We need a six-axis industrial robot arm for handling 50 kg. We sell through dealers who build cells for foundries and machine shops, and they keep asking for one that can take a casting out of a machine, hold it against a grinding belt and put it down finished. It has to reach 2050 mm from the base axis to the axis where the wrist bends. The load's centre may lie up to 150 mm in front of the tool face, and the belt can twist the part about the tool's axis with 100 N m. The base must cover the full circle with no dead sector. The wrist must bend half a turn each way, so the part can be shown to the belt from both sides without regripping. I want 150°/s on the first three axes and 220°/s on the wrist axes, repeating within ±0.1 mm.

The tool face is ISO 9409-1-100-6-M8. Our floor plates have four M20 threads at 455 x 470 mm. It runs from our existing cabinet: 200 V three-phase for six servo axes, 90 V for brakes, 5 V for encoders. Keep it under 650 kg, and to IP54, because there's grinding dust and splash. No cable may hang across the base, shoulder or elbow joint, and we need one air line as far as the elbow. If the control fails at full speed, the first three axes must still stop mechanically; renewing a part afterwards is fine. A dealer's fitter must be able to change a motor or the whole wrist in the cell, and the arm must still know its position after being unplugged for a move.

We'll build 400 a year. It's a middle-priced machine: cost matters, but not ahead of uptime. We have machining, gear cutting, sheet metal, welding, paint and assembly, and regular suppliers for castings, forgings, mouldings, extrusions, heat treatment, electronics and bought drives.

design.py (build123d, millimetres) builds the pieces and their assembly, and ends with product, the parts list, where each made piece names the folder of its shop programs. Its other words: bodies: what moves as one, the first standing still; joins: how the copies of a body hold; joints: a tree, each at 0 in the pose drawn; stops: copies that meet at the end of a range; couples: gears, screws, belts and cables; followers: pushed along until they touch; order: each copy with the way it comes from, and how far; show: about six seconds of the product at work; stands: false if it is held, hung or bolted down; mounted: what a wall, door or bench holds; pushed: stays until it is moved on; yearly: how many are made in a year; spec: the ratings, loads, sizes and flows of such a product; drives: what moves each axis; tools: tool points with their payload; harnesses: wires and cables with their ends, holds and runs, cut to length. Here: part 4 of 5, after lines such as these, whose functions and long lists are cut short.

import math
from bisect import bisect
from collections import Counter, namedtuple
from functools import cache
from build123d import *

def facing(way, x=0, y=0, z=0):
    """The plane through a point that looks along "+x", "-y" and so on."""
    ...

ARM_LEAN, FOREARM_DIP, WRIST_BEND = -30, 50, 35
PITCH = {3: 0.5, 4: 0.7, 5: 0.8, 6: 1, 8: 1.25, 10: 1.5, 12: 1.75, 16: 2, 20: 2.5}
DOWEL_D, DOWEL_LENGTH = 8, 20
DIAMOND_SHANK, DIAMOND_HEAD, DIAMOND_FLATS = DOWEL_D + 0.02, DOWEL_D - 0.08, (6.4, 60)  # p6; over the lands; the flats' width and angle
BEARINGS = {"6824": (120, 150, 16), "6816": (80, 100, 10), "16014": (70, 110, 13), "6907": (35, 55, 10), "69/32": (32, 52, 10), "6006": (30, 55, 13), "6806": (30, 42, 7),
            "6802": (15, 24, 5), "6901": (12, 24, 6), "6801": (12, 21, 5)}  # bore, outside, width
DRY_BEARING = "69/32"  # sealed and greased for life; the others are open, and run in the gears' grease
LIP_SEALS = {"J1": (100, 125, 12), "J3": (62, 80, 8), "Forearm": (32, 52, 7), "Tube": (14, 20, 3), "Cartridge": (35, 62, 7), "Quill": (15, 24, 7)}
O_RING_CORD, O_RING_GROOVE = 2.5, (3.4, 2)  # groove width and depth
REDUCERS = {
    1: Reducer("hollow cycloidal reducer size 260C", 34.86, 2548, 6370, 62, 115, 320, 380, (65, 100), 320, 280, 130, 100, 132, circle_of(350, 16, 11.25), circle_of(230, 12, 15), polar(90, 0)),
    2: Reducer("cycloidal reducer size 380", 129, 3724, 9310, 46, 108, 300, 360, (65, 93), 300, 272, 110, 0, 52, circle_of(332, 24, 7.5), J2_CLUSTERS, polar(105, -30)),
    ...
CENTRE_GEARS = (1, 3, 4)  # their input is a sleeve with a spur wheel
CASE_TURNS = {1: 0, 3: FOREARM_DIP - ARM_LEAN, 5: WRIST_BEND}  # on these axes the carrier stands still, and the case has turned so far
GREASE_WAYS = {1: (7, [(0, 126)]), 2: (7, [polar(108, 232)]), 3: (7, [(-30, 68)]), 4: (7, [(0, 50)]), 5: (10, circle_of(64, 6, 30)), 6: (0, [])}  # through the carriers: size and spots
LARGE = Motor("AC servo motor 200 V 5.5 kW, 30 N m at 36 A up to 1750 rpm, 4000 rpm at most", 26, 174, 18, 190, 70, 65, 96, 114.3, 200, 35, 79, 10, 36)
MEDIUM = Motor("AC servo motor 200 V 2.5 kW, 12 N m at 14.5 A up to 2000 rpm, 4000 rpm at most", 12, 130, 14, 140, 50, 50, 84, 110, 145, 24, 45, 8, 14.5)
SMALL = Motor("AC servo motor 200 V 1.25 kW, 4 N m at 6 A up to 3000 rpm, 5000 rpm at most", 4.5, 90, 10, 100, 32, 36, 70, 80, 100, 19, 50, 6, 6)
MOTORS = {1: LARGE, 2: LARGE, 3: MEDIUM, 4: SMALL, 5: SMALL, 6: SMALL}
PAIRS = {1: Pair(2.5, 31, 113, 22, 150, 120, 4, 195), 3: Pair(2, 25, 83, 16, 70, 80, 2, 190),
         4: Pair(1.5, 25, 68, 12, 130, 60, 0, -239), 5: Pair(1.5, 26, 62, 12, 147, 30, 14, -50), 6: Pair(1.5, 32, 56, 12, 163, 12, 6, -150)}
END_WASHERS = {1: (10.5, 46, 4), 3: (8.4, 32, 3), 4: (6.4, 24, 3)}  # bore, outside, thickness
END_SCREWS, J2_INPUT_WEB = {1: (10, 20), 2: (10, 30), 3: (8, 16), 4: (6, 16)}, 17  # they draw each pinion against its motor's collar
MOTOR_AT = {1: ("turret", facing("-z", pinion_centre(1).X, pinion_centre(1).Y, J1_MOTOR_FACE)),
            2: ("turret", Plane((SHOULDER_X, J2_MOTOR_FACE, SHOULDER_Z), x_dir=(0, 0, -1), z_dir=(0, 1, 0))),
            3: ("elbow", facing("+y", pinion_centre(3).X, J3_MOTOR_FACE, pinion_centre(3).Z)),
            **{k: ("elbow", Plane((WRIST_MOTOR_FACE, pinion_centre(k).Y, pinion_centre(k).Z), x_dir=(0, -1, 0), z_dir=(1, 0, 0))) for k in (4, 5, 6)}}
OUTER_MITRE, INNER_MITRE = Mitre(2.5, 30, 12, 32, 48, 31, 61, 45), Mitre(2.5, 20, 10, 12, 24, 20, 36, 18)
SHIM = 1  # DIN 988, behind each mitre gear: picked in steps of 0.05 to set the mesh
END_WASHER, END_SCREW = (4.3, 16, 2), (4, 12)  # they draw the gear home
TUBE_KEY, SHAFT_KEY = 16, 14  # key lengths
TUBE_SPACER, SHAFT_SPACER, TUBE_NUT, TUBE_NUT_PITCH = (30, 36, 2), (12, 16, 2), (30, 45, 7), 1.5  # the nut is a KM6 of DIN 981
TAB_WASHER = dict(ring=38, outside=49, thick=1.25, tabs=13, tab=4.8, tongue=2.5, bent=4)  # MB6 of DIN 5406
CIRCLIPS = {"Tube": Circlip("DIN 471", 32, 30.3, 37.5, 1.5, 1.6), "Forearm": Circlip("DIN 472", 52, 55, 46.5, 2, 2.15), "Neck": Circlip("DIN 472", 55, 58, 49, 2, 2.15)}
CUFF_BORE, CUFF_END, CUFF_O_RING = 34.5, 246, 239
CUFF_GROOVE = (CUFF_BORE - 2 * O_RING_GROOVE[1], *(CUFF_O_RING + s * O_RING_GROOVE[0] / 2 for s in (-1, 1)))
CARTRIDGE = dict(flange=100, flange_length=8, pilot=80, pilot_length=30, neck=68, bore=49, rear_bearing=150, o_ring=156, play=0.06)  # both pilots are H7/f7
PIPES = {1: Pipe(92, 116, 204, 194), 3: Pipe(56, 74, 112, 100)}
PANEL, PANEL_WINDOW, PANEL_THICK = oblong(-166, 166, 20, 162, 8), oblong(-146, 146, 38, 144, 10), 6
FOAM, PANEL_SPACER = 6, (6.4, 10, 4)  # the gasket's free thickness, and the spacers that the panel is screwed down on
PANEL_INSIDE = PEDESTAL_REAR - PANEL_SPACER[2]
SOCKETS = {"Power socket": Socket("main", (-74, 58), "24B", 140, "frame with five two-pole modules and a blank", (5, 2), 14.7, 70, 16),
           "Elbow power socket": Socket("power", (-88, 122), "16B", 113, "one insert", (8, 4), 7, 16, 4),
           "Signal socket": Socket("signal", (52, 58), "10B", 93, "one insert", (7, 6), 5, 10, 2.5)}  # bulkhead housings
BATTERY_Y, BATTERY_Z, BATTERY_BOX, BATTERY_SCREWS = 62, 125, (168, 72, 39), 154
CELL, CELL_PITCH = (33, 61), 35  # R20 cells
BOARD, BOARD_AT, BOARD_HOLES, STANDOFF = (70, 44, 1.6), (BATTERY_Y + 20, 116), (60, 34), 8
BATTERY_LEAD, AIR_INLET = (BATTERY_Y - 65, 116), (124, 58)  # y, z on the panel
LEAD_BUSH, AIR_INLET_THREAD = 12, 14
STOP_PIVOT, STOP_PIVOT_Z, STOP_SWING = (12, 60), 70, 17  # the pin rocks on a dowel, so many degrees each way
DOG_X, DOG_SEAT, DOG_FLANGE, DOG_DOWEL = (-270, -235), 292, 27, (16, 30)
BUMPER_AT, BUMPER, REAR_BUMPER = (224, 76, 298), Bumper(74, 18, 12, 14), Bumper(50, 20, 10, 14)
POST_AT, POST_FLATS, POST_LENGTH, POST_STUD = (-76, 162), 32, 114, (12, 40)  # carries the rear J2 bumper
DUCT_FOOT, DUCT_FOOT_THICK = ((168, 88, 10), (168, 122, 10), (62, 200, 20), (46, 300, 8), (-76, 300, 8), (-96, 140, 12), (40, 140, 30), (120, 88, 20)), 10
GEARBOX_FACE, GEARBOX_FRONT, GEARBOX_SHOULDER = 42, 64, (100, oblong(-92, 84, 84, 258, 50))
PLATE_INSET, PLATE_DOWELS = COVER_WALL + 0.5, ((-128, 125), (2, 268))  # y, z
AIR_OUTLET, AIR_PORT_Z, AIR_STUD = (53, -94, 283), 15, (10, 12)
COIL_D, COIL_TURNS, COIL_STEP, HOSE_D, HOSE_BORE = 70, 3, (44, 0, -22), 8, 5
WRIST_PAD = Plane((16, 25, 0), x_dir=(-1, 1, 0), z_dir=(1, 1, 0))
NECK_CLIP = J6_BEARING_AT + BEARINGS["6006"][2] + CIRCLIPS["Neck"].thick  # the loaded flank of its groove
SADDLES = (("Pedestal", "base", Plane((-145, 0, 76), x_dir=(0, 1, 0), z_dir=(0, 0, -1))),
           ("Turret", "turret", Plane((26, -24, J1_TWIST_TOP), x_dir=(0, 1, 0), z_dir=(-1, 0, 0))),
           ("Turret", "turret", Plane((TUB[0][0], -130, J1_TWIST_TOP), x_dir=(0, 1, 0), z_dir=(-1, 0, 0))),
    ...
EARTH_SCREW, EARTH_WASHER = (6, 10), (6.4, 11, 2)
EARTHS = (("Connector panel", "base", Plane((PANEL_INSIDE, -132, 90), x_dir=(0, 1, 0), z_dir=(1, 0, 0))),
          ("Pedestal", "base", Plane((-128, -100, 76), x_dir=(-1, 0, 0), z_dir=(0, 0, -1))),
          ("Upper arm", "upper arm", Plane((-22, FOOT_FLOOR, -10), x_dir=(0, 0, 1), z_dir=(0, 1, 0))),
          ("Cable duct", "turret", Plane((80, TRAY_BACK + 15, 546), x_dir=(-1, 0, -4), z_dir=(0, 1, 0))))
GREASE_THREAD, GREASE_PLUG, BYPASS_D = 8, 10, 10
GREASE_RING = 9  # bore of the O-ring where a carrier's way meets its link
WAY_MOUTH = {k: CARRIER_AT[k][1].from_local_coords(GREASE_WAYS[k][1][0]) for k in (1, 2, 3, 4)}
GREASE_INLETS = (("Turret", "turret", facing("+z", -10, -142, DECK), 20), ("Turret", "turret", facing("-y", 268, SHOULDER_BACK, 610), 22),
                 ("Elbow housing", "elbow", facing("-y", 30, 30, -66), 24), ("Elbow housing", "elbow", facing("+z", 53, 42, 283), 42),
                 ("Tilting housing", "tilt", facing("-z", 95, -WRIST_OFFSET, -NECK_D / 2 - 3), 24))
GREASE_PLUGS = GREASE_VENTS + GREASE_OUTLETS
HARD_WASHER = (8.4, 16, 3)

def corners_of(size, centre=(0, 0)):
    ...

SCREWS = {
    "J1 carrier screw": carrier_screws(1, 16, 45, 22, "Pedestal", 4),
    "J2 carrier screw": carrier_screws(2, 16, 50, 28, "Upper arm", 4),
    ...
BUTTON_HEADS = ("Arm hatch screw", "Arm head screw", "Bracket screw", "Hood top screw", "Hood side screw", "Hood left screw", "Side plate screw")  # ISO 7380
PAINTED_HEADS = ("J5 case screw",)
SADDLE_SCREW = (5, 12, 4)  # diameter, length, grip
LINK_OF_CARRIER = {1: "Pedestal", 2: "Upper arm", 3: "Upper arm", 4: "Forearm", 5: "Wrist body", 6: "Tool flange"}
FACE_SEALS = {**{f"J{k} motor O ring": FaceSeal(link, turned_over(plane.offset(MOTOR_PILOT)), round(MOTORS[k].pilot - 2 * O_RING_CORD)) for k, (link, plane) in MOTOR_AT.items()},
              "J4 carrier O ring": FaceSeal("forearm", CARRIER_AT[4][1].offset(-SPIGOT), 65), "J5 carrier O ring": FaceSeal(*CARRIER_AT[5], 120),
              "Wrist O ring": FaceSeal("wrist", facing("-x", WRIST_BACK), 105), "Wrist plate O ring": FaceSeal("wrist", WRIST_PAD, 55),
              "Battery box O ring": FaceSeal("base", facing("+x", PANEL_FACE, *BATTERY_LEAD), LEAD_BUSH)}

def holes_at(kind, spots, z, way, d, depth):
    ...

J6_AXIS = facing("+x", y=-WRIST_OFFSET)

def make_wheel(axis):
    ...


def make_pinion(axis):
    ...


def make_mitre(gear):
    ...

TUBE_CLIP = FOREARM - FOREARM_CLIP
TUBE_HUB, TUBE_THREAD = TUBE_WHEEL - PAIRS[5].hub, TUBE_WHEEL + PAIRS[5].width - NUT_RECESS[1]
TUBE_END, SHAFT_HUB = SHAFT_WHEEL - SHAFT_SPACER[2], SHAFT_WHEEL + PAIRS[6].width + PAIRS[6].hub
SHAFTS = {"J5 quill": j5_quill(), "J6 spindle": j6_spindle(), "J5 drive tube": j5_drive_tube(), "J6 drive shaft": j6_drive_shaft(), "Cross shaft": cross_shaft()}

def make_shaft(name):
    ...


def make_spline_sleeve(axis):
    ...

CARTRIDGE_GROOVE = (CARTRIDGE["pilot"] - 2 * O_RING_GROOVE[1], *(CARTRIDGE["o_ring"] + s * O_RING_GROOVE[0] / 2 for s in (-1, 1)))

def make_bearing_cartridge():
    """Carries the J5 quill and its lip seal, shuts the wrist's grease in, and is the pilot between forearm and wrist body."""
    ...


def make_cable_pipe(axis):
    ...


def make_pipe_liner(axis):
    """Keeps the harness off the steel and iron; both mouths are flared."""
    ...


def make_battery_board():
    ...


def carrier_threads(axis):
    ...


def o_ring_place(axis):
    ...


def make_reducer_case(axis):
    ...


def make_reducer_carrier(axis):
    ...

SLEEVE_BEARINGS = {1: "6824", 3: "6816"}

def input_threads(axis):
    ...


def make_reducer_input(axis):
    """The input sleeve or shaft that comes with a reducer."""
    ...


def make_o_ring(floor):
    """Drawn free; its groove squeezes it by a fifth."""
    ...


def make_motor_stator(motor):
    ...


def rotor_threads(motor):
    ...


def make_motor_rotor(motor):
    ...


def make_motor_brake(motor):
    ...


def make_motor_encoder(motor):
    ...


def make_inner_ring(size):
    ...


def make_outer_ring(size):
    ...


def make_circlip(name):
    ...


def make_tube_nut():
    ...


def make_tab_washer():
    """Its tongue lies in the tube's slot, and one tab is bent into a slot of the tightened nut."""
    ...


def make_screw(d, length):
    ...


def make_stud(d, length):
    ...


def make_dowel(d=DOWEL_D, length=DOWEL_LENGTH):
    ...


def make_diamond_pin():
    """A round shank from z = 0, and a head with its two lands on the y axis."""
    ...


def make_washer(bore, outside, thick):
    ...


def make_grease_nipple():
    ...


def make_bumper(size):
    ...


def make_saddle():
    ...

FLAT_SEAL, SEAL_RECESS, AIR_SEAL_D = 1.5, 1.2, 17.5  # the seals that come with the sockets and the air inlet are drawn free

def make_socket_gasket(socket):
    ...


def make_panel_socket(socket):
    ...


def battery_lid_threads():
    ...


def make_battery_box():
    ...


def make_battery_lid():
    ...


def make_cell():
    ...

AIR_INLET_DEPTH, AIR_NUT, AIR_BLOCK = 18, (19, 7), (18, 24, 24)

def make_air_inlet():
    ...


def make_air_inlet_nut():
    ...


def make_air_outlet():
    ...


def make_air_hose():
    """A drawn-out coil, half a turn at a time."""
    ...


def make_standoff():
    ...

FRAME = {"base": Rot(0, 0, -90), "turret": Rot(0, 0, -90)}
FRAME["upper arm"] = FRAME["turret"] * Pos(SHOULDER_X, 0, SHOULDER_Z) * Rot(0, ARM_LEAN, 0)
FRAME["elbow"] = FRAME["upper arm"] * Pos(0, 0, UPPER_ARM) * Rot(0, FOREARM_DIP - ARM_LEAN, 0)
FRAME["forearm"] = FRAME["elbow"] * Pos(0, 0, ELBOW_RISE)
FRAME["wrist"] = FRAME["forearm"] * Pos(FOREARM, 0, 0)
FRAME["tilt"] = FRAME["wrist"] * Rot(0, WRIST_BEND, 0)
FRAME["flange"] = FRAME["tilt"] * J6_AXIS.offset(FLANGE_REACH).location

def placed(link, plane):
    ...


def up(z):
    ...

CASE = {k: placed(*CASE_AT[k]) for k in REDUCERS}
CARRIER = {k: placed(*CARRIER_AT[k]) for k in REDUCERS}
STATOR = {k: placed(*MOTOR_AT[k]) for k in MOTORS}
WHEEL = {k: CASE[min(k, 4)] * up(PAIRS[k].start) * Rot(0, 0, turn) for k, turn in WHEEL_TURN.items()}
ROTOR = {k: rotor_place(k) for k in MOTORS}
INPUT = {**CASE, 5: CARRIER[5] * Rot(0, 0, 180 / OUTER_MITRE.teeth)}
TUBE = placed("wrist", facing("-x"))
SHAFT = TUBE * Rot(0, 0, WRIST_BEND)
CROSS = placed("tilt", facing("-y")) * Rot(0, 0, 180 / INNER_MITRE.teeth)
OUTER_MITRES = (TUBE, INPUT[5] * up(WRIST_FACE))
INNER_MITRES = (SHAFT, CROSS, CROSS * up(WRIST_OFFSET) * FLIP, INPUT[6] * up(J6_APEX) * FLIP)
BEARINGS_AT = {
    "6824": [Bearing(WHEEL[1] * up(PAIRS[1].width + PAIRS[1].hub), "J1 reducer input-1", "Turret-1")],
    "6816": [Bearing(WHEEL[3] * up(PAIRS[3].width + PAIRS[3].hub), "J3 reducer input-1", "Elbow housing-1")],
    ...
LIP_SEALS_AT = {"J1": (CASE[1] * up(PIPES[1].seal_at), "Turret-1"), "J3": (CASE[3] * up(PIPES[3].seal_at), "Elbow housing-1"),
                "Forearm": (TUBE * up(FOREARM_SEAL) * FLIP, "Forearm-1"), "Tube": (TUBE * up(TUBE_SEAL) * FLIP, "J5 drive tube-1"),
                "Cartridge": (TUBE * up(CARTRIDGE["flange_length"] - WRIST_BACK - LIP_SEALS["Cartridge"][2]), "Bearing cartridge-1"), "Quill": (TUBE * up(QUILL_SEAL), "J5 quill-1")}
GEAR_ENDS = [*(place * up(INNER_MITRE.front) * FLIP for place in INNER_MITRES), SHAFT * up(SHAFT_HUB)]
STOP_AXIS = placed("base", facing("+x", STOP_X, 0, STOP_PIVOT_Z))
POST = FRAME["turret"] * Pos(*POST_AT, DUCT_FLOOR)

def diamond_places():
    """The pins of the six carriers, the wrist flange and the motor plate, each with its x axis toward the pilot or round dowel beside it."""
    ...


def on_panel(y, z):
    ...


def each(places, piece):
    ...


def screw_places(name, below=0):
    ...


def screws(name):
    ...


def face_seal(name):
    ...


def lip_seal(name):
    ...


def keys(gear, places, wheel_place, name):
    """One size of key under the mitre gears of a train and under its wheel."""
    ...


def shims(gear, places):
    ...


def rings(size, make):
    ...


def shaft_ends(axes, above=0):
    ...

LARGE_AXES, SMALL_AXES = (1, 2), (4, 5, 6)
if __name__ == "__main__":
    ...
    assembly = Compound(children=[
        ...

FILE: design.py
        CARRIER[1] * make_cable_pipe(1),  # J1 cable pipe-1
        CARRIER[1] * make_pipe_liner(1),  # J1 pipe liner-1
        lip_seal("J1"),  # J1 lip seal-1
        CARRIER[3] * make_cable_pipe(3),  # J3 cable pipe-1
        CARRIER[3] * make_pipe_liner(3),  # J3 pipe liner-1
        lip_seal("J3"),  # J3 lip seal-1
        lip_seal("Forearm"),  # Forearm lip seal-1
        lip_seal("Tube"),  # Tube lip seal-1
        lip_seal("Cartridge"),  # Cartridge lip seal-1
        lip_seal("Quill"),  # Quill lip seal-1
        WHEEL[1] * make_wheel(1),  # J1 wheel-1
        ROTOR[1] * make_pinion(1),  # J1 pinion-1
        WHEEL[3] * make_wheel(3),  # J3 wheel-1
        ROTOR[3] * make_pinion(3),  # J3 pinion-1
        WHEEL[4] * make_wheel(4),  # J4 wheel-1
        ROTOR[4] * make_pinion(4),  # J4 pinion-1
        WHEEL[5] * make_wheel(5),  # J5 wheel-1

        ROTOR[5] * make_pinion(5),  # J5 pinion-1
        WHEEL[6] * make_wheel(6),  # J6 wheel-1
        ROTOR[6] * make_pinion(6),  # J6 pinion-1
        TUBE * make_shaft("J5 drive tube"),  # J5 drive tube-1
        SHAFT * make_shaft("J6 drive shaft"),  # J6 drive shaft-1
        CROSS * make_shaft("Cross shaft"),  # Cross shaft-1
        TUBE * make_shaft("J5 quill"),  # J5 quill-1
        SHAFT * make_shaft("J6 spindle"),  # J6 spindle-1
        TUBE * make_spline_sleeve(5),  # J5 spline sleeve-1
        SHAFT * make_spline_sleeve(6),  # J6 spline sleeve-1
        TUBE * up(TUBE_CLIP) * make_circlip("Tube"),  # Tube circlip-1
        TUBE * up(TUBE_CLIP) * make_circlip("Forearm"),  # Forearm circlip-1
        placed("tilt", J6_AXIS) * up(NECK_CLIP - CIRCLIPS["Neck"].thick) * make_circlip("Neck"),  # Neck circlip-1
        TUBE * up(TUBE_HUB - TUBE_SPACER[2]) * make_washer(*TUBE_SPACER),  # Tube spacer-1
        TUBE * up(TUBE_THREAD) * make_tab_washer(),  # Tube tab washer-1
        TUBE * up(TUBE_THREAD + TAB_WASHER["thick"]) * make_tube_nut(),  # Tube nut-1
        SHAFT * up(TUBE_END) * make_washer(*SHAFT_SPACER),  # Shaft spacer-1
        *each(GEAR_ENDS, make_washer(*END_WASHER)),  # Gear washer
        *each([place * up(END_WASHER[2]) for place in GEAR_ENDS], make_screw(*END_SCREW)),  # Gear screw
        *shims(OUTER_MITRE, OUTER_MITRES),  # Outer mitre shim
        *shims(INNER_MITRE, INNER_MITRES),  # Inner mitre shim
        TUBE * make_bearing_cartridge(),  # Bearing cartridge-1
        TUBE * up(CARTRIDGE["o_ring"]) * make_o_ring(CARTRIDGE_GROOVE[0]),  # Cartridge O ring-1
        TUBE * up(CUFF_O_RING) * make_o_ring(CUFF_GROOVE[0]),  # Spline O ring-1
        *each(OUTER_MITRES, make_mitre(OUTER_MITRE)),  # Outer mitre gear
        *each(INNER_MITRES, make_mitre(INNER_MITRE)),  # Inner mitre gear
        placed("base", facing("+x", PANEL_INSIDE + STANDOFF, *BOARD_AT)) * make_battery_board(),  # Battery board-1
        CASE[1] * make_reducer_case(1),  # J1 reducer case-1
        CARRIER[1] * make_reducer_carrier(1),  # J1 reducer carrier-1
        INPUT[1] * make_reducer_input(1),  # J1 reducer input-1
        CASE[1] * up(o_ring_place(1)[1]) * make_o_ring(o_ring_place(1)[0]),  # J1 O ring-1
        CASE[2] * make_reducer_case(2),  # J2 reducer case-1
        CARRIER[2] * make_reducer_carrier(2),  # J2 reducer carrier-1
        INPUT[2] * make_reducer_input(2),  # J2 reducer input-1
        CASE[2] * up(o_ring_place(2)[1]) * make_o_ring(o_ring_place(2)[0]),  # J2 O ring-1
        CASE[3] * make_reducer_case(3),  # J3 reducer case-1
        CARRIER[3] * make_reducer_carrier(3),  # J3 reducer carrier-1
        INPUT[3] * make_reducer_input(3),  # J3 reducer input-1
        CASE[3] * up(o_ring_place(3)[1]) * make_o_ring(o_ring_place(3)[0]),  # J3 O ring-1
        CASE[4] * make_reducer_case(4),  # J4 reducer case-1
        CARRIER[4] * make_reducer_carrier(4),  # J4 reducer carrier-1
        INPUT[4] * make_reducer_input(4),  # J4 reducer input-1
        CASE[4] * up(o_ring_place(4)[1]) * make_o_ring(o_ring_place(4)[0]),  # J4 O ring-1
        CASE[5] * make_reducer_case(5),  # J5 reducer case-1
        CARRIER[5] * make_reducer_carrier(5),  # J5 reducer carrier-1
        INPUT[5] * make_reducer_input(5),  # J5 reducer input-1
        CASE[5] * up(o_ring_place(5)[1]) * make_o_ring(o_ring_place(5)[0]),  # J5 O ring-1
        CASE[6] * make_reducer_case(6),  # J6 reducer case-1
        CARRIER[6] * make_reducer_carrier(6),  # J6 reducer carrier-1
        INPUT[6] * make_reducer_input(6),  # J6 reducer input-1
        CASE[6] * up(o_ring_place(6)[1]) * make_o_ring(o_ring_place(6)[0]),  # J6 O ring-1
        face_seal("J1 motor O ring"),  # J1 motor O ring-1
        face_seal("J2 motor O ring"),  # J2 motor O ring-1
        face_seal("J3 motor O ring"),  # J3 motor O ring-1
        face_seal("J4 motor O ring"),  # J4 motor O ring-1
        face_seal("J5 motor O ring"),  # J5 motor O ring-1
        face_seal("J6 motor O ring"),  # J6 motor O ring-1
        face_seal("J4 carrier O ring"),  # J4 carrier O ring-1
        face_seal("J5 carrier O ring"),  # J5 carrier O ring-1
        face_seal("Wrist O ring"),  # Wrist O ring-1
        face_seal("Wrist plate O ring"),  # Wrist plate O ring-1
        face_seal("Battery box O ring"),  # Battery box O ring-1
        *each([STATOR[k] for k in LARGE_AXES], make_motor_stator(LARGE)),  # Large motor stator
        *each([ROTOR[k] for k in LARGE_AXES], make_motor_rotor(LARGE)),  # Large motor rotor
        *each([STATOR[k] for k in LARGE_AXES], make_motor_brake(LARGE)),  # Large motor brake
        *each([STATOR[k] for k in LARGE_AXES], make_motor_encoder(LARGE)),  # Large motor encoder
        STATOR[3] * make_motor_stator(MEDIUM),  # Medium motor stator-1
        ROTOR[3] * make_motor_rotor(MEDIUM),  # Medium motor rotor-1
        STATOR[3] * make_motor_brake(MEDIUM),  # Medium motor brake-1
        STATOR[3] * make_motor_encoder(MEDIUM),  # Medium motor encoder-1
        *each([STATOR[k] for k in SMALL_AXES], make_motor_stator(SMALL)),  # Small motor stator
        *each([ROTOR[k] for k in SMALL_AXES], make_motor_rotor(SMALL)),  # Small motor rotor
        *each([STATOR[k] for k in SMALL_AXES], make_motor_brake(SMALL)),  # Small motor brake
        *each([STATOR[k] for k in SMALL_AXES], make_motor_encoder(SMALL)),  # Small motor encoder
        *each(shaft_ends([1]), make_washer(*END_WASHERS[1])),  # J1 pinion washer
        *each(shaft_ends([1], END_WASHERS[1][2]), make_screw(*END_SCREWS[1])),  # J1 pinion screw
        *each(shaft_ends([3]), make_washer(*END_WASHERS[3])),  # J3 pinion washer
        *each(shaft_ends([3], END_WASHERS[3][2]), make_screw(*END_SCREWS[3])),  # J3 pinion screw
        *each(shaft_ends(SMALL_AXES), make_washer(*END_WASHERS[4])),  # Wrist pinion washer
        *each(shaft_ends(SMALL_AXES, END_WASHERS[4][2]), make_screw(*END_SCREWS[4])),  # Wrist pinion screw
        *each(shaft_ends([2], J2_INPUT_WEB), make_screw(*END_SCREWS[2])),  # J2 pinion screw
        *rings("6824", make_inner_ring),  # Bearing 6824 inner ring
        *rings("6824", make_outer_ring),  # Bearing 6824 outer ring
        *rings("6816", make_inner_ring),  # Bearing 6816 inner ring
        *rings("6816", make_outer_ring),  # Bearing 6816 outer ring
        *rings("16014", make_inner_ring),  # Bearing 16014 inner ring
        *rings("16014", make_outer_ring),  # Bearing 16014 outer ring
        *rings("69/32", make_inner_ring),  # Bearing 6932 inner ring
        *rings("69/32", make_outer_ring),  # Bearing 6932 outer ring
        *rings("6006", make_inner_ring),  # Bearing 6006 inner ring
        *rings("6006", make_outer_ring),  # Bearing 6006 outer ring
        *rings("6801", make_inner_ring),  # Bearing 6801 inner ring
        *rings("6801", make_outer_ring),  # Bearing 6801 outer ring
        *rings("6802", make_inner_ring),  # Bearing 6802 inner ring
        *rings("6802", make_outer_ring),  # Bearing 6802 outer ring
        *rings("6806", make_inner_ring),  # Bearing 6806 inner ring
        *rings("6806", make_outer_ring),  # Bearing 6806 outer ring
        *rings("6901", make_inner_ring),  # Bearing 6901 inner ring
        *rings("6901", make_outer_ring),  # Bearing 6901 outer ring
        *rings("6907", make_inner_ring),  # Bearing 6907 inner ring
        *rings("6907", make_outer_ring),  # Bearing 6907 outer ring
        *keys(OUTER_MITRE, OUTER_MITRES, TUBE, "J5 drive tube"),  # Tube key
        *keys(INNER_MITRE, INNER_MITRES, SHAFT, "J6 drive shaft"),  # Shaft key
        *each(diamond_places(), make_diamond_pin()),  # Dowel
        placed("elbow", facing("+x", GEARBOX_FACE - DOWEL_LENGTH / 2, *PLATE_DOWELS[0])) * make_dowel(),  # Plate dowel-1
        placed("turret", facing("+x", *BUMPER_AT)) * make_bumper(BUMPER),  # J2 bumper-1
        POST * up(POST_LENGTH) * make_bumper(REAR_BUMPER),  # J2 rear bumper-1
        POST * up((POST_STUD[1] - DUCT_FOOT_THICK) / 2) * make_stud(*POST_STUD),  # Post stud-1
        *each([placed(link, plane) for _, link, plane, _ in GREASE_INLETS], make_grease_nipple()),  # Grease nipple
        *each([placed(link, plane) for _, link, plane, _ in GREASE_PLUGS], make_screw(GREASE_THREAD, GREASE_PLUG)),  # Grease outlet screw
        *each([CARRIER[k] * Pos(*GREASE_WAYS[k][1][0], -O_RING_GROOVE[1] / 2) for k in WAY_MOUTH], make_o_ring(GREASE_RING + O_RING_CORD - O_RING_GROOVE[1])),  # Grease O ring
        *each([placed(link, plane) for _, link, plane in SADDLES], make_saddle()),  # Cable saddle
        *each([placed(link, plane) * up(SADDLE_SCREW[2]) for _, link, plane in SADDLES], make_screw(*SADDLE_SCREW[:2])),  # Saddle screw
        on_panel(*SOCKETS["Power socket"].at) * make_panel_socket(SOCKETS["Power socket"]),  # Power socket-1
        on_panel(*SOCKETS["Elbow power socket"].at) * make_panel_socket(SOCKETS["Elbow power socket"]),  # Elbow power socket-1
        on_panel(*SOCKETS["Signal socket"].at) * make_panel_socket(SOCKETS["Signal socket"]),  # Signal socket-1
        on_panel(*SOCKETS["Power socket"].at) * make_socket_gasket(SOCKETS["Power socket"]),  # Power socket gasket-1
        on_panel(*SOCKETS["Elbow power socket"].at) * make_socket_gasket(SOCKETS["Elbow power socket"]),  # Elbow power socket gasket-1
        on_panel(*SOCKETS["Signal socket"].at) * make_socket_gasket(SOCKETS["Signal socket"]),  # Signal socket gasket-1
        on_panel(*AIR_INLET) * up(SEAL_RECESS - FLAT_SEAL) * make_washer(AIR_INLET_THREAD, AIR_SEAL_D, FLAT_SEAL),  # Air inlet gasket-1
        *each(screw_places("Panel screw", SCREWS["Panel screw"].grip), make_washer(*PANEL_SPACER)),  # Panel spacer
        on_panel(BATTERY_Y, BATTERY_Z) * make_battery_box(),  # Battery box-1
        on_panel(BATTERY_Y, BATTERY_Z) * up(BATTERY_BOX[2]) * make_battery_lid(),  # Battery lid-1
        *each([on_panel(BATTERY_Y + (k - 1.5) * CELL_PITCH, BATTERY_Z) * up(BATTERY_BOX[2] - CELL[0] / 2) * Rot(90 + 180 * k, 0, 0) * up(-CELL[1] / 2) for k in range(4)], make_cell()),  # Cell
        *each([placed("base", facing("+x", PANEL_INSIDE, *spot)) for spot in corners_of(BOARD_HOLES, BOARD_AT)], make_standoff()),  # Board standoff
        *each([placed(link, plane) for _, link, plane in EARTHS], make_washer(*EARTH_WASHER)),  # Earth washer
        *each([placed(link, plane) * up(EARTH_WASHER[2]) for _, link, plane in EARTHS], make_screw(*EARTH_SCREW)),  # Earth screw
        on_panel(*AIR_INLET) * make_air_inlet(),  # Air inlet-1
        on_panel(*AIR_INLET) * up(-PANEL_THICK - AIR_NUT[1]) * make_air_inlet_nut(),  # Air inlet nut-1
        FRAME["elbow"] * Pos(*AIR_OUTLET) * make_air_outlet(),  # Air outlet-1
        FRAME["elbow"] * Pos(*AIR_OUTLET) * make_air_hose(),  # Coiled air hose-1
        *each(screw_places("J4 carrier screw") + screw_places("Wrist screw"), make_washer(*HARD_WASHER)),  # Forearm washer
        *screws("J1 carrier screw"),  # J1 carrier screw
        *screws("J2 carrier screw"),  # J2 carrier screw
        *screws("J3 carrier screw"),  # J3 carrier screw
        *screws("J4 carrier screw"),  # J4 carrier screw
        *screws("J5 carrier screw"),  # J5 carrier screw
        *screws("J6 carrier screw"),  # J6 carrier screw
        *screws("J1 case screw"),  # J1 case screw
        *screws("J2 case screw"),  # J2 case screw
        *screws("J3 case screw"),  # J3 case screw
        *screws("J4 case screw"),  # J4 case screw
        *screws("J5 case screw"),  # J5 case screw
        *screws("J6 case screw"),  # J6 case screw
        *screws("J1 motor screw"),  # J1 motor screw
        *screws("J2 motor screw"),  # J2 motor screw
        *screws("J3 motor screw"),  # J3 motor screw
        *screws("J4 motor screw"),  # J4 motor screw
        *screws("J5 motor screw"),  # J5 motor screw
        *screws("J6 motor screw"),  # J6 motor screw
        *screws("Wrist screw"),  # Wrist screw
        *screws("Cartridge screw"),  # Cartridge screw
        *screws("Stop screw"),  # Stop screw
        *screws("Dog screw"),  # Dog screw
        *screws("J3 dog screw"),  # J3 dog screw
        *screws("Panel screw"),  # Panel screw
        *screws("Socket screw"),  # Socket screw
        *screws("Battery box screw"),  # Battery box screw
        *screws("Battery lid screw"),  # Battery lid screw
        *screws("Board screw"),  # Board screw
        *screws("J1 cover screw"),  # J1 cover screw
        *screws("J2 cover screw"),  # J2 cover screw
        *screws("Duct foot screw"),  # Duct foot screw
        *screws("Duct screw"),  # Duct screw
        *screws("Duct lid screw"),  # Duct lid screw
        *screws("Arm hatch screw"),  # Arm hatch screw
        *screws("Arm head screw"),  # Arm head screw
        *screws("Motor plate screw"),  # Motor plate screw
        *screws("Bracket screw"),  # Bracket screw
        *screws("Hood top screw"),  # Hood top screw
        *screws("Hood side screw"),  # Hood side screw
        *screws("Hood left screw"),  # Hood left screw
        *screws("Side plate screw"),  # Side plate screw
        *screws("Wrist plate screw"),  # Wrist plate screw
    ])


# ======== The product ========

def point(link, *xyz):
    return [round(v, 4) for v in (FRAME[link] * Pos(*xyz)).position]


def way(place, *xyz):
    place = FRAME.get(place) if isinstance(place, str) else place
    return [round(v, 6) for v in (place * Pos(*xyz)).position - place.position]


def copies(name, count=None):
    return [f"{name}-{k + 1}" for k in range(count or len(SCREWS[name].spots))]


def motor_part(axis, part):
    size, number = {1: ("Large", 1), 2: ("Large", 2), 3: ("Medium", 1)}.get(axis, ("Small", axis - 3))
    return f"{size} motor {part}-{number}"


def pinion_part(axis, part):
    return f"J{axis} pinion {part}-1" if axis < 4 else f"Wrist pinion {part}-{axis - 3}"


def bearing(size, number=1):
    return [f"Bearing {size.replace('/', '')} {ring} ring-{number}" for ring in ("inner", "outer")]


def mitre_stack(number):
    return [f"{name}-{number}" for name in ("Inner mitre shim", "Shaft key", "Inner mitre gear", "Gear washer", "Gear screw")]


def threads(holes):
    return [{"male": False, "d": h.d, "pitch": PITCH[h.d], "from": list(h.at), "to": list(h.at - h.out * h.depth)} for h in holes]


def stud(d, length, pitch=None):
    return [{"male": True, "d": d, "pitch": pitch or PITCH[d], "from": [0, 0, 0], "to": [0, 0, -length]}]


FOREARM_WASHERS = copies("Forearm washer", len(copies("J4 carrier screw") + copies("Wrist screw")))
ROOT_WASHERS, TIP_WASHERS = FOREARM_WASHERS[:len(REDUCERS[4].carrier_spots)], FOREARM_WASHERS[len(REDUCERS[4].carrier_spots):]
YELLOW, BLACK, GEAR_STEEL = "#e9c51c paint", "black paint", "case-hardening steel 16MnCr5"
MADE = (
    ("cast iron", "#1d1f22 paint", ("Pedestal",)),
    ("ductile iron", YELLOW, ("Turret", "Upper arm")),
    ("aluminium A356", YELLOW, ("J1 motor cover", "J2 motor cover", "Cable duct", "Duct lid", "Elbow housing", "Elbow hood", "Forearm", "Wrist body", "Tilting housing")),  # the foundry treats them to T6
    ("aluminium 5052-H32", YELLOW, ("Arm hatch", "Arm head cover", "Hood side plate", "Wrist plate")),
    ("aluminium 6061-T6", "aluminium", ("Motor plate", "Bearing cartridge")),
    ("mild steel S235", "#1d1f22 paint", ("Connector panel",)),
    ("mild steel S235", YELLOW, ("Duct foot", "Harness bracket")),
    ("steel C45", YELLOW, ("Stop bracket", "Stop post")),
    ("structural steel S355", YELLOW, ("Stop dog",)),
    ("structural steel S355", "blackened steel", ("J3 stop dog",)),
    ("alloy steel 42CrMo4", YELLOW, ("Stop pin",)),  # this bar and that of the shafts come quenched and tempered
    ("acetal (POM)", "black plastic", ("J1 pipe liner", "J3 pipe liner")),
    ("steel C45", "blackened steel", ("Tool flange", "J1 cable pipe", "J3 cable pipe")),
    ("alloy steel 42CrMo4", "steel", (*SHAFTS, "J5 spline sleeve", "J6 spline sleeve")),
    (GEAR_STEEL, "steel", tuple(f"J{k} {gear}" for k in PAIRS for gear in ("wheel", "pinion"))),
    ("foam", "black rubber", ("Panel gasket", "Hub seal", "Deck grommet")),
    ("FR4", "green plastic", ("Battery board",)),
)


def piece_list():
    pieces = {name: {"folder": name.lower().replace(" ", "_"), "material": material, "finish": finish} for material, finish, names in MADE for name in names}

    def bought(name, what, finish, material, grams, tapped=()):
        pieces[name] = {"bought": what, "finish": finish, "material": material, "grams": round(grams, 1), **({"threads": tapped} if tapped else {})}

    def screw(name, d, length):
        pieces[name] = {"bought": f"ISO{7380 if name in BUTTON_HEADS else 4762} M{d}x{length}", "finish": YELLOW if name in PAINTED_HEADS else "blackened steel"}

    for k, unit in REDUCERS.items():
        what = f"{unit.name}, ratio {unit.ratio}, {unit.rated} N m, with main bearings, lip seal and input gear"
        bought(f"J{k} reducer case", what, BLACK if k < 5 else YELLOW, "steel", 380 * unit.kg)
        bought(f"J{k} reducer carrier", what, "blackened steel", "steel", 580 * unit.kg, threads(carrier_threads(k)))
        bought(f"J{k} reducer input", what, "steel", "steel", (20 if k == 2 else 45) * unit.kg, threads(input_threads(k)))
        bought(f"J{k} O ring", f"O-ring {o_ring_place(k)[0] - 1} x {O_RING_CORD} NBR", "black rubber", "rubber NBR", unit.pilot / 55)
    for name, seal in FACE_SEALS.items():
        bought(name, f"O-ring {seal.bore} x {O_RING_CORD} NBR", "black rubber", "rubber NBR", seal.bore / 55)
    for size, motor in (("Large", LARGE), ("Medium", MEDIUM), ("Small", SMALL)):
        what = f"{motor.name}, with shaft seal, 90 V brake and absolute encoder"
        bought(f"{size} motor stator", what, BLACK, "steel", 570 * motor.kg)
        bought(f"{size} motor rotor", what, "steel", "steel", 250 * motor.kg, threads(rotor_threads(motor)))
        bought(f"{size} motor brake", what, BLACK, "steel", 160 * motor.kg)
        bought(f"{size} motor encoder", what, "#d0201a plastic", "PBT-GF30", 20 * motor.kg)
    for size, (bore, outside, width) in BEARINGS.items():
        for ring in bearing(size):
            if bore < 20:
                pieces[ring[:-2]] = {"bought": f"BEARING {size}"}
            else:
                bought(ring[:-2], f"deep-groove ball bearing {size} {'2RS' if size == DRY_BEARING else 'open'}, {bore} x {outside} x {width}", "steel", "bearing steel 100Cr6", (outside ** 2 - bore ** 2) * width / 480)
    for name, s in SCREWS.items():
        screw(name, s.d, s.length)
    for k, (d, length) in END_SCREWS.items():
        screw(pinion_part(k, "screw")[:-2], d, length)
    for k, (bore, outside, thick) in END_WASHERS.items():
        bought(pinion_part(k, "washer")[:-2], f"shaft end washer {bore} x {outside} x {thick}", "blackened steel", "steel", outside ** 2 * thick / 170)
    for name, (bore, outside, width) in LIP_SEALS.items():
        bought(f"{name} lip seal", f"radial shaft lip seal {bore} x {outside} x {width} FKM", "black rubber", "rubber FKM", (outside ** 2 - bore ** 2) * width / 900)
    for name, gear, fit, grams in (("Outer", OUTER_MITRE, "H7", 370), ("Inner", INNER_MITRE, "P6", 115)):
        bought(f"{name} mitre gear", f"ground mitre gear module {gear.module}, {gear.teeth} teeth, case hardened, bore {gear.bore} {fit} with keyway, in matched pairs", "steel", GEAR_STEEL, grams)
        bought(f"{name} mitre shim", f"shim ring DIN 988 {gear.bore} x {gear.shim} x {SHIM}", "steel", "steel", gear.shim ** 2 / 320)
    for name, clip in CIRCLIPS.items():
        bought(f"{name} circlip", f"circlip {clip.standard} {clip.seat} x {clip.thick}", "blackened steel", "spring steel", clip.seat * clip.thick / 13)
        pieces[f"{name} circlip"]["flexible"] = True
    for name, size, grams in (("Tube spacer", TUBE_SPACER, 5), ("Shaft spacer", SHAFT_SPACER, 1.4)):
        bought(name, "ground bearing spacer {} x {} x {}".format(*size), "steel", "steel", grams)
    bought("Tube nut", f"slotted lock nut KM6, M{TUBE_NUT[0]}x{TUBE_NUT_PITCH}", "blackened steel", "steel", 45, [{"male": False, "d": TUBE_NUT[0], "pitch": TUBE_NUT_PITCH, "from": [0, 0, 0], "to": [0, 0, TUBE_NUT[2]]}])
    bought("Tube tab washer", "tab washer MB6 DIN 5406", "steel", "steel", 8)
    bought("Gear washer", "shaft end washer {} x {} x {}".format(*END_WASHER), "blackened steel", "steel", 3)
    for name, bore in (("Cartridge", CARTRIDGE_GROOVE[0] - 1), ("Spline", math.floor(CUFF_GROOVE[0])), ("Grease", GREASE_RING)):
        bought(f"{name} O ring", f"O-ring {bore} x {O_RING_CORD} NBR", "black rubber", "rubber NBR", bore / 55)
    screw("Gear screw", *END_SCREW)
    screw("Grease outlet screw", GREASE_THREAD, GREASE_PLUG)
    screw("Earth screw", *EARTH_SCREW)
    screw("Saddle screw", *SADDLE_SCREW[:2])
    for name, size in (("Plate dowel", (DOWEL_D, DOWEL_LENGTH)), ("Stop pivot", STOP_PIVOT), ("Dog dowel", DOG_DOWEL)):
        pieces[name] = {"bought": "ISO2338 {}x{}".format(*size)}
    bought("Dowel", f"diamond locating pin {DOWEL_D} p6 x {DOWEL_LENGTH}, head {DIAMOND_HEAD:g}, hardened and ground", "steel", "steel", 6.5)
    pieces["Post stud"] = {"bought": "ROD M{}x{}".format(*POST_STUD)}
    bought("Earth washer", "toothed earthing washer {} x {} x {}".format(*EARTH_WASHER), "zinc steel", "steel", 0.6)
    bought("Forearm washer", "hardened washer {} x {} x {}, 45 HRC".format(*HARD_WASHER), "blackened steel", "steel C45", 3.4)
    bought("Panel spacer", "steel spacer {} x {} x {}".format(*PANEL_SPACER), "zinc steel", "steel", 1.4)
    bought("Tube key", f"parallel key DIN 6885 A 8 x 5 x {TUBE_KEY}", "steel", "steel C45", 5)
    bought("Shaft key", f"parallel key DIN 6885 A 4 x 4 x {SHAFT_KEY}", "steel", "steel C45", 1)
    for name, size, grams in (("J2 bumper", BUMPER, 210), ("J2 rear bumper", REAR_BUMPER, 95)):
        bought(name, f"rubber buffer {size.d} x {size.height} with M{size.thread} stud", "#26282b rubber", "rubber NBR", grams, stud(size.thread, size.stud))
    bought("Grease nipple", "grease nipple cone type, M8 with long thread", "zinc steel", "steel", 6, stud(GREASE_THREAD, GREASE_THREAD))
    bought("Cable saddle", "heavy cable tie saddle 30 x 16 for M5", "black plastic", "PA6", 5)
    for name, s in SOCKETS.items():
        bought(name, f"heavy-duty bulkhead connector size {s.size}, 250 V, {s.insert}, {math.prod(s.contacts)} crimp contacts {s.amps} A", "grey paint", "aluminium", 2 * s.length)
        bought(f"{name} gasket", f"flange gasket size {s.size} NBR", "black rubber", "rubber NBR", 1.4)
    bought("Air inlet gasket", f"sealing washer {AIR_INLET_THREAD} x {AIR_SEAL_D} x {FLAT_SEAL} NBR", "black rubber", "rubber NBR", 0.2)
    bought("Battery box", "battery box IP54 for four R20 cells in series, 6 V, with spring contacts, leads and panel bush", "black plastic", "ABS", 150, threads(battery_lid_threads()))
    bought("Battery lid", "lid of the battery box", "black plastic", "ABS", 38)
    bought("Cell", "alkaline cell LR20 1.5 V", "steel", "steel", 140)
    bought("Board standoff", f"hexagon standoff M3 x {STANDOFF}, male and female", "brass", "brass C360", 2, stud(3, PANEL_THICK - 1) + threads(holes_at("flat", [(0, 0)], STANDOFF, 1, 3, STANDOFF - 2)))
    bought("Air inlet", f"push-in bulkhead air fitting M{AIR_INLET_THREAD}x1 for 6 mm hose", "nickel", "brass C360", 36, stud(AIR_INLET_THREAD, AIR_INLET_DEPTH, 1))
    bought("Air inlet nut", f"bulkhead lock nut M{AIR_INLET_THREAD}x1", "nickel", "brass C360", 9, [{"male": False, "d": AIR_INLET_THREAD, "pitch": 1, "from": [0, 0, 0], "to": [0, 0, AIR_NUT[1]]}])
    bought("Air outlet", "push-in air union 6 to 8 mm on an M10 stud", "#e5301f plastic", "acetal (POM)", 20, stud(*AIR_STUD))
    bought("Coiled air hose", f"coiled PU air hose {HOSE_D} x {HOSE_BORE}", "#f0341f plastic", "TPU", 24)
    return pieces


def body_list():
    def unit(axis, part):
        return [f"J{axis} reducer {part}-1", *{"case": [f"J{axis} O ring-1"], "carrier": [f"Dowel-{axis}"], "input": []}[part]]

    def stators(*axes):
        return [motor_part(k, part) for k in axes for part in ("stator", "brake", "encoder")]

    def first(*names):
        return [f"{name}-1" for name in names]

    bodies = {
        "base": first("Pedestal", "Connector panel", "J1 cable pipe", "J1 pipe liner", "Stop pivot") + unit(1, "carrier"),
        "turret": first("Turret", "Stop dog", "Dog dowel", "J1 motor cover", "J2 motor cover", "Duct foot", "Cable duct", "Duct lid", "Hub seal", "Deck grommet", "J2 bumper", "J2 rear bumper", "Stop post", "Post stud")
                  + unit(1, "case") + unit(2, "case") + stators(1, 2),
        "upper arm": first("Upper arm", "J3 stop dog", "Arm hatch", "Arm head cover", "J3 cable pipe", "J3 pipe liner") + ["Dog dowel-2"] + unit(2, "carrier") + unit(3, "carrier"),
        "elbow": first("Elbow housing", "Harness bracket", "Motor plate", "Elbow hood", "Hood side plate", "Air outlet", "Coiled air hose") + ["Plate dowel-1", "Dowel-8"]
                 + unit(3, "case") + unit(4, "case") + stators(3, 4, 5, 6),
        "forearm": first("Forearm", "Wrist body", "Wrist plate", "Bearing cartridge", "Cartridge O ring", "Forearm circlip") + unit(4, "carrier") + unit(5, "carrier") + ["Dowel-7", *FOREARM_WASHERS],
        "tilt": first("Tilting housing", "Neck circlip") + unit(5, "case") + unit(6, "case"),
        "flange": first("Tool flange") + unit(6, "carrier"),
        "stop pin": first("Stop pin"),
        **{f"J{k} input": unit(k, "input") + first(f"J{k} wheel") for k in CENTRE_GEARS},
        "J5 input": unit(5, "input") + ["Outer mitre gear-2", "Outer mitre shim-2", "Tube key-2"],
        "J6 input": unit(6, "input") + mitre_stack(4),
        "J5 tube": first("J5 drive tube", "J5 quill", "J5 spline sleeve", "Spline O ring", "J5 wheel", "Outer mitre gear", "Outer mitre shim", "Tube circlip", "Tube spacer", "Tube tab washer", "Tube nut")
                   + ["Tube key-1", "Tube key-3"],
        "J6 shaft": first("J6 drive shaft", "J6 spindle", "J6 spline sleeve", "J6 wheel", "Shaft spacer") + mitre_stack(1) + ["Shaft key-5", "Gear washer-5", "Gear screw-5"],
        "cross shaft": ["Cross shaft-1", *mitre_stack(2), *mitre_stack(3)],
        "J2 rotor": [motor_part(2, "rotor"), pinion_part(2, "screw")] + unit(2, "input"),
        **{f"J{k} rotor": [motor_part(k, "rotor"), f"J{k} pinion-1", pinion_part(k, "washer"), pinion_part(k, "screw")] for k in PAIRS},
    }

    def beside(copy, *others):
        next(body for body in bodies.values() if copy in body).extend(others)

    for name, s in SCREWS.items():
        bodies["forearm" if s.link == "wrist" else s.link] += copies(name)
    for name, seal in FACE_SEALS.items():
        bodies["forearm" if seal.link == "wrist" else seal.link] += first(name)
    for size, fitted in BEARINGS_AT.items():
        for k, b in enumerate(fitted, 1):
            beside(b.shaft, bearing(size, k)[0])
            beside(b.housing, bearing(size, k)[1])
    for name, (_, seat) in LIP_SEALS_AT.items():
        beside(seat, f"{name} lip seal-1")
    for k in WAY_MOUTH:
        beside(f"{LINK_OF_CARRIER[k]}-1", f"Grease O ring-{k}")
    for names, table in ((("Cable saddle", "Saddle screw"), SADDLES), (("Earth washer", "Earth screw"), EARTHS), (("Grease nipple",), GREASE_INLETS), (("Grease outlet screw",), GREASE_PLUGS)):
        for k, row in enumerate(table, 1):
            beside(f"{row[0]}-1", *(f"{name}-{k}" for name in names))
    return bodies

def join_list():
    pressed = [("J1 cable pipe-1", "J1 reducer carrier-1"), ("J3 cable pipe-1", "J3 reducer carrier-1"), *((f"{name} lip seal-1", seat) for name, (_, seat) in LIP_SEALS_AT.items()),
               ("Outer mitre gear-1", "J5 quill-1"), ("Outer mitre gear-2", "J5 reducer input-1"), ("Stop pivot-1", "Pedestal-1"), ("Dog dowel-1", "Turret-1"), ("Dog dowel-2", "Upper arm-1"),
               ("Dowel-7", "Forearm-1"), ("Plate dowel-1", "Elbow housing-1"), ("Dowel-8", "Elbow housing-1"),
               ("Coiled air hose-1", "Air outlet-1")]  # the union's collet grips the hose
    glued = [("Hub seal-1", "Cable duct-1"), ("Deck grommet-1", "Turret-1"), ("J5 spline sleeve-1", "J5 quill-1"), ("J6 spline sleeve-1", "J6 spindle-1"),
             ("Motor plate-1", "Elbow housing-1")]  # a film of flange sealant under the screwed plate
    pressed += [(f"J{k} wheel-1", f"J{k} reducer input-1") for k in CENTRE_GEARS] + [(f"Dowel-{k}", f"{link}-1") for k, link in LINK_OF_CARRIER.items()]
    pressed += [(f"Inner mitre gear-{k}", f"{shaft}-1") for k, shaft in enumerate(("J6 spindle", "Cross shaft", "Cross shaft", "J6 reducer input"), 1)] + [("J6 wheel-1", "J6 drive shaft-1")]
    for size, fitted in BEARINGS_AT.items():
        for k, b in enumerate(fitted, 1):
            inner, outer = bearing(size, k)
            pressed += [] if size == "6806" else [(inner, b.shaft)]  # the tube's nut clamps the 6806
            glued += [] if b.slides else [(outer, b.housing)]  # retaining compound of a grade that a puller undoes
    return [[*pair, "press"] for pair in pressed] + [[*pair, "glue"] for pair in glued]


# They are the controller's. Beyond them J1's dog meets the stop pin (1 degree), J2 its bumpers (4 and 2) and J3's lug its dog (1).
RANGES = {1: (-180, 180), 2: (-90 - ARM_LEAN, 135 - ARM_LEAN), 3: (-270, 0), 4: (-360, 360), 5: (-190 - WRIST_BEND, 190 - WRIST_BEND), 6: (-360, 360)}
SPEEDS = {1: 175, 2: 175, 3: 175, 4: 250, 5: 250, 6: 355}
RATED = {1: 2548, 2: 3090, 3: 1170, 4: 310, 5: 265, 6: 215}  # the lesser of the reducer's rating and what the motor gives through its gearing at 75 to 80%
LINKS = ("base", "turret", "upper arm", "elbow", "forearm", "tilt", "flange")


def hinge(name, on, moves, place, sense=1):
    return {"name": name, "type": "hinge", "on": on, "moves": moves, "at": list(place.position), "axis": way(place, 0, 0, sense)}


def joint_list():
    joints = [{**hinge(f"J{k}", LINKS[k - 1], LINKS[k], CASE[k] * up(REDUCERS[k].height / 2), 1 if k == 1 else -1), "range": RANGES[k]} for k in REDUCERS]
    for k, on in ((1, "turret"), (3, "elbow"), (4, "elbow"), (5, "forearm"), (6, "tilt")):
        joints.append(hinge(f"J{k} input", on, f"J{k} input", CASE[k] * up(0.75 * REDUCERS[k].height), 1 if k == 1 else -1))
    joints += [hinge(f"J{k} rotor", MOTOR_AT[k][0], f"J{k} rotor", STATOR[k], -1 if k == 1 else 1) for k in MOTORS]
    joints += [hinge("J5 tube", "forearm", "J5 tube", BEARINGS_AT["6907"][0].place, -1), hinge("J6 shaft", "forearm", "J6 shaft", BEARINGS_AT["6901"][0].place, -1),
               hinge("cross shaft", "tilt", "cross shaft", BEARINGS_AT["6901"][2].place, -1),
               {**hinge("stop pin", "base", "stop pin", STOP_AXIS), "range": [-STOP_SWING, STOP_SWING]}]
    return joints


def couple_list():
    # Each shaft follows its own axis here. The J5 tube also rolls with J4, and the J6 shaft with J4 and J5; the controller makes up for it
    couples = []
    for k, unit in REDUCERS.items():
        fixed_carrier = k in CASE_TURNS
        couples.append({"follows": "J2 rotor" if k == 2 else f"J{k} input", "drive": f"J{k}", "ratio": -unit.ratio if fixed_carrier else unit.ratio,
                        "between": [f"J{k} reducer input-1", f"J{k} reducer {'case' if fixed_carrier else 'carrier'}-1"], "unit": True})
    for follows, drive, gears in (("J5 tube", "J5 input", ["Outer mitre gear-1", "Outer mitre gear-2"]), ("cross shaft", "J6 input", ["Inner mitre gear-3", "Inner mitre gear-4"]),
                                  ("J6 shaft", "cross shaft", ["Inner mitre gear-1", "Inner mitre gear-2"])):
        couples.append({"follows": follows, "drive": drive, "ratio": -1, "between": gears})
    for k, pair in PAIRS.items():
        couples.append({"follows": f"J{k} rotor", "drive": {5: "J5 tube", 6: "J6 shaft"}.get(k, f"J{k} input"), "ratio": -pair.wheel / pair.pinion, "between": [f"J{k} pinion-1", f"J{k} wheel-1"]})
    return couples


def put(names, place=None, *moves):
    """A step of the order. The moves lead from the seat outward, in the frame of a link or a place."""
    step = {"put": [names] if isinstance(names, str) else list(names)}
    if len(moves) == 1:
        step.update({"from": way(place, *Vector(moves[0]).normalized()), "travel": Vector(moves[0]).length})
    elif moves:
        step["path"] = [way(place, *move) for move in moves]
    return step


def along(names, place, travel):
    return put(names, place, (0, 0, travel))


def screw_in(name):
    s = SCREWS[name]
    return along(copies(name), placed(s.link, s.plane), s.length + min(s.sunk, 10) + 1)


def screw_in_from_the_sides(name, washers, across=(0, 0, 1)):
    """Washers and screws that are led in sideways before they drop into their places."""
    s, across = SCREWS[name], Vector(across)
    sides = [math.copysign(1, s.plane.from_local_coords(spot).dot(across)) for spot in s.spots]
    return [put([copy for copy, its in zip(parts, sides) if its == sense], s.link, s.plane.z_dir * (s.length + 1), across * (150 * sense)) for parts in (washers, copies(name)) for sense in (1, -1)]


def group(name, *steps):
    return {"group": name, "steps": list(steps)}


def press_dowel(k):
    """A carrier's pin is pressed into the bare link, so that the reducer's bearings take none of the force. The press's nose clocks it."""
    return along(f"Dowel-{k}", CARRIER[k], 60)


def centre_gear_group(k):
    """Wheel and bearing go on the bare sleeve while it stands on the press's table."""
    wheel = f"J{k} wheel-1"
    fitted = (wheel, bearing(SLEEVE_BEARINGS[k])) if k in SLEEVE_BEARINGS else (bearing("16014"), wheel)
    return group(f"J{k} centre gear", put(f"J{k} reducer input-1"), *(along(copy, CASE[k], 60) for copy in fitted))


def reducer_group(k, *more):
    parts = ("case", "carrier", "input") if k == 5 else ("case", "carrier")
    steps = [put([f"J{k} reducer {part}-1" for part in parts]), along(f"J{k} O ring-1", CASE[k], 160)]
    steps += [along(f"J{k} {part}-1", CASE[k], -240) for part in ("cable pipe", "pipe liner")] if k in PIPES else []
    steps += [along(f"@J{k} centre gear", CASE[k], 200)] if k in CENTRE_GEARS else []
    return group(f"J{k} reducer", *steps, *more)


def motor_group(k):
    steps = [put([motor_part(k, part) for part in ("stator", "rotor", "brake", "encoder")])]
    gear = (f"J{k} pinion-1", pinion_part(k, "washer")) if k in PAIRS else (f"J{k} reducer input-1",)
    steps += [along(copy, STATOR[k], 100) for copy in (*gear, pinion_part(k, "screw"))]
    return group(f"J{k} motor", *steps)


def fit_motor(k):
    return along(f"J{k} motor O ring-1", STATOR[k], -300), along(f"@J{k} motor", STATOR[k], -300), screw_in(f"J{k} motor screw")


def fittings(piece):
    """The saddles, earth screws and grease fittings of a piece."""
    steps = []
    for parts, table in ((("Cable saddle", "Saddle screw"), SADDLES), (("Earth washer", "Earth screw"), EARTHS)):
        steps += [along(f"{part}-{k}", placed(link, plane), 105) for k, (name, link, plane) in enumerate(table, 1) if name == piece for part in parts]
    for part, table in (("Grease nipple", GREASE_INLETS), ("Grease outlet screw", GREASE_PLUGS)):
        steps += [along(f"{part}-{k}", placed(link, plane), 30) for k, (name, link, plane, _) in enumerate(table, 1) if name == piece]
    return steps


def fit_mitre(number):
    place = INNER_MITRES[number - 1]
    return [put(copy, place, (30, 0, 0) if "key" in copy else (0, 0, -30)) for copy in mitre_stack(number)]


def order_list():
    panel = on_panel(0, 0)
    return [
        *(centre_gear_group(k) for k in CENTRE_GEARS),
        *(reducer_group(k) for k in (1, 2, 3, 4)),
        group("cross shaft", put("Cross shaft-1"), along(bearing("6901", 2), CROSS, -40), *fit_mitre(2)),
        reducer_group(5, along("Outer mitre shim-2", CROSS, -50), put("Tube key-2", INPUT[5], (50, 0, 0)), along("Outer mitre gear-2", CROSS, -50),
                      along("@cross shaft", CROSS, -180), along(bearing("6901", 3), CROSS, 40), *fit_mitre(3)),
        group("J6 input shaft", put("J6 reducer input-1"), along(bearing("6006"), CASE[6], -130), *fit_mitre(4)),
        reducer_group(6),
        *(motor_group(k) for k in MOTORS),
        group("spindle", put("J6 spindle-1"), along(bearing("6901"), SHAFT, -40), *fit_mitre(1)),
        group("quill", put("J5 quill-1"), along(bearing("6907"), TUBE, -50), along("Outer mitre shim-1", TUBE, -50), put("Tube key-1", TUBE, (50, 0, 0)), along("Outer mitre gear-1", TUBE, -50),
              along("@spindle", TUBE, -220), *(along(part, TUBE, 60) for part in (bearing("6802"), "Quill lip seal-1", "J6 spline sleeve-1"))),
        group("cartridge", put("Bearing cartridge-1"), along("Cartridge O ring-1", TUBE, -120), along("@quill", TUBE, -200),
              *(along(part, TUBE, 110) for part in (bearing("6907", 2), "Cartridge lip seal-1", "J5 spline sleeve-1"))),
        group("tool flange", put("Tool flange-1"), press_dowel(6)),
        group("wrist", put("Wrist body-1"), press_dowel(5), *fittings("Wrist body"), along("@cartridge", TUBE, 170), screw_in("Cartridge screw"), along("Wrist O ring-1", TUBE, 100),
              put("J5 carrier O ring-1", "wrist", (0, -30, 0)), put("@J5 reducer", "wrist", (0, -80, 0)), screw_in("J5 carrier screw"),
              put("Tilting housing-1", "wrist", (0, -110, 0)), screw_in("J5 case screw"), *fittings("Tilting housing"),
              *(put(copy, "tilt", (150, 0, 0)) for copy in ("@J6 input shaft", "Neck circlip-1", "@J6 reducer")), screw_in("J6 case screw"),
              put("@tool flange", "tilt", (40, 0, 0)), screw_in("J6 carrier screw"),
              *(along(copy, placed("wrist", WRIST_PAD), 30) for copy in ("Wrist plate O ring-1", "Wrist plate-1")), screw_in("Wrist plate screw")),
        group("drive shafts", put("J5 drive tube-1"), along("Spline O ring-1", TUBE, -50), along(bearing("69/32"), TUBE, 200), along("Tube circlip-1", TUBE, 200),
              along("J6 drive shaft-1", TUBE, -780), along("Tube lip seal-1", TUBE, 40), along(bearing("6801"), TUBE, 40)),
        group("forearm", put("Forearm-1"), press_dowel(4), *fittings("Forearm"), put("Dowel-7", "forearm", (30, 0, 0)), along("@drive shafts", TUBE, 600),
              *(along(copy, TUBE, 210) for copy in ("Forearm circlip-1", "Forearm lip seal-1", "J4 carrier O ring-1", "Grease O ring-4"))),
        group("elbow", put("Elbow housing-1"), put(["Plate dowel-1", "Dowel-8"], "elbow", (-30, 0, 0)),
              put("J3 lip seal-1", "elbow", (0, 160, 0)), put("@J3 reducer", "elbow", (0, 160, 0)), screw_in("J3 case screw"),
              put("Harness bracket-1", "elbow", (-20, 0, 0)), screw_in("Bracket screw"), *fittings("Harness bracket"),
              *fittings("Elbow housing"), put("@J4 reducer", "elbow", (90, 0, 0)), screw_in("J4 case screw"), *fit_motor(3)),
        group("turret", put("Turret-1"), *fittings("Turret"), *(put(copy, "turret", (0, 0, -150)) for copy in ("J1 lip seal-1", "@J1 reducer", "Dog dowel-1", "Stop dog-1")), screw_in("J1 case screw"),
              screw_in("Dog screw"), put("J2 bumper-1", "turret", (120, 0, 0)), put("Duct foot-1", "turret", (0, 0, 460)), screw_in("Duct foot screw"),
              *(along(copy, POST, 60) for copy in ("Post stud-1", "Stop post-1", "J2 rear bumper-1"))),
        group("arm", put("Upper arm-1"), press_dowel(2), press_dowel(3),
              *(put(copy, "upper arm", (0, -90, 0)) for copy in ("Grease O ring-2", "Grease O ring-3", "Dog dowel-2", "J3 stop dog-1")), screw_in("J3 dog screw")),
        group("duct", put("Cable duct-1"), *fittings("Cable duct"), put("Hub seal-1", "turret", (0, -160, 0))),
        group("panel", put("Connector panel-1"), along([f"{name} gasket-1" for name in (*SOCKETS, "Air inlet")], panel, 40),
              along([f"{name}-1" for name in SOCKETS], panel, 40), screw_in("Socket screw"), along("Air inlet-1", panel, 50), along("Air inlet nut-1", panel, -30),
              along(copies("Board standoff", 4), panel, -30), along("Battery board-1", panel, -30), screw_in("Board screw"), *fittings("Connector panel"),
              along("Battery box O ring-1", panel, 50), along("Battery box-1", panel, 50), screw_in("Battery box screw")),
        group("foot", put("Pedestal-1"), press_dowel(1), *fittings("Pedestal"), put("Stop pin-1", "base", (0, 0, 100)), along("Stop pivot-1", STOP_AXIS, 70), put("Stop bracket-1", "base", (0, 0, 100)), screw_in("Stop screw"),
              along("Grease O ring-1", CARRIER[1], 20), put("@turret", "base", (0, 0, 150)), screw_in("J1 carrier screw")),
        put("@foot"), *fit_motor(1),
        put("@J2 reducer", "turret", (0, 350, 0)), screw_in("J2 case screw"), *fit_motor(2),
        put("@arm", "turret", (0, 250, 0)), screw_in("J2 carrier screw"), *fittings("Upper arm"),
        put("@duct", "turret", (0, 200, 0)), screw_in("Duct screw"),
        put("@elbow", "elbow", (0, -200, 0)), screw_in("J3 carrier screw"),
        put("@forearm", "forearm", (200, 0, 0)), *screw_in_from_the_sides("J4 carrier screw", ROOT_WASHERS),
        along(bearing("6806"), TUBE, 300), along("Tube spacer-1", TUBE, 300), put("Tube key-3", TUBE, (3.3, 0, 0), (0, 0, 300)),
        *(along(copy, TUBE, 300) for copy in ("J5 wheel-1", "Tube tab washer-1", "Tube nut-1")),
        along("Shaft spacer-1", TUBE, 300), put("Shaft key-5", SHAFT, (8, 0, 0), (0, 0, 300)), *(along(copy, TUBE, 300) for copy in ("J6 wheel-1", "Gear washer-5", "Gear screw-5")),
        put("@wrist", "forearm", (100, 0, 0)), *screw_in_from_the_sides("Wrist screw", TIP_WASHERS, (0, 1, 0)),
        put("Motor plate-1", "elbow", (-30, 0, 0), (0, -300, 0)), screw_in("Motor plate screw"), *fit_motor(4), *fit_motor(5), *fit_motor(6),
        put("Air outlet-1", "elbow", (0, 0, 40)), put("Coiled air hose-1", "elbow", (0, 12, 0), (0, 0, 100)), put("Deck grommet-1", "turret", (0, 0, 12), (0, -300, 0)),
        put("Elbow hood-1", "elbow", (-260, 0, 0)), screw_in("Hood top screw"), screw_in("Hood side screw"), screw_in("Hood left screw"), put("Hood side plate-1", "elbow", (0, -20, 0)), screw_in("Side plate screw"),
        along("Panel gasket-1", panel, 60), along(copies("Panel spacer", len(SCREWS["Panel screw"].spots)), panel, 20), along("@panel", panel, 60), screw_in("Panel screw"),
        put("J1 motor cover-1", "turret", (0, 0, 340), (0, -400, 0)), screw_in("J1 cover screw"), put("J2 motor cover-1", "turret", (0, -230, 0)), screw_in("J2 cover screw"),
        put("Duct lid-1", "turret", (0, 60, 0)), screw_in("Duct lid screw"), put("Arm hatch-1", "turret", (0, 120, 0)), screw_in("Arm hatch screw"),
        put("Arm head cover-1", "turret", (0, 160, 0)), screw_in("Arm head screw"),
        along(copies("Cell", 4), panel, 60), along("Battery lid-1", panel, 30), screw_in("Battery lid screw"),
    ]


# Supply rails, all but the backup from the control cabinet, which is left out with its amplifier, contactors and stop circuit:
#   motors    200 V three-phase from the six-axis amplifier. At rated torque 36 A at J1 and J2, on the power socket's 70 A contacts, and 14.5 A at J3
#             and 6 A at J4 to J6, on the elbow power socket's 16 A contacts; three times that for the tenths of a second at peak torque
#   brakes    90 V from the amplifier's brake outputs, through the elbow power socket; 0.4 A each. The stop circuit cuts both rails, and springs apply the brakes
#   encoders  5 V and one serial pair each from the amplifier's feedback input, through the signal socket; 0.3 A each. Supply, data and backup are three twisted
#             pairs in one screened cable; its screen has a contact of its own at both ends, and is earthed at the amplifier
#   backup    6 V from the four cells, through the battery board and its fuse, on a pair of its own to each encoder; under 1 mA
#   earth     a wire of its own to each motor, and so to turret and elbow, and to panel, pedestal, duct and upper arm; each as thick as the thickest phase that it guards
MOTOR_WIRES = {LARGE: ("AWG6", "M40 6"), MEDIUM: ("AWG12", "M23 6"), SMALL: ("AWG18", "M17 6")}
BUNDLES = (28, 28, 28, 20, 20, 19, 18, 16)  # the harness's diameter on each saddle
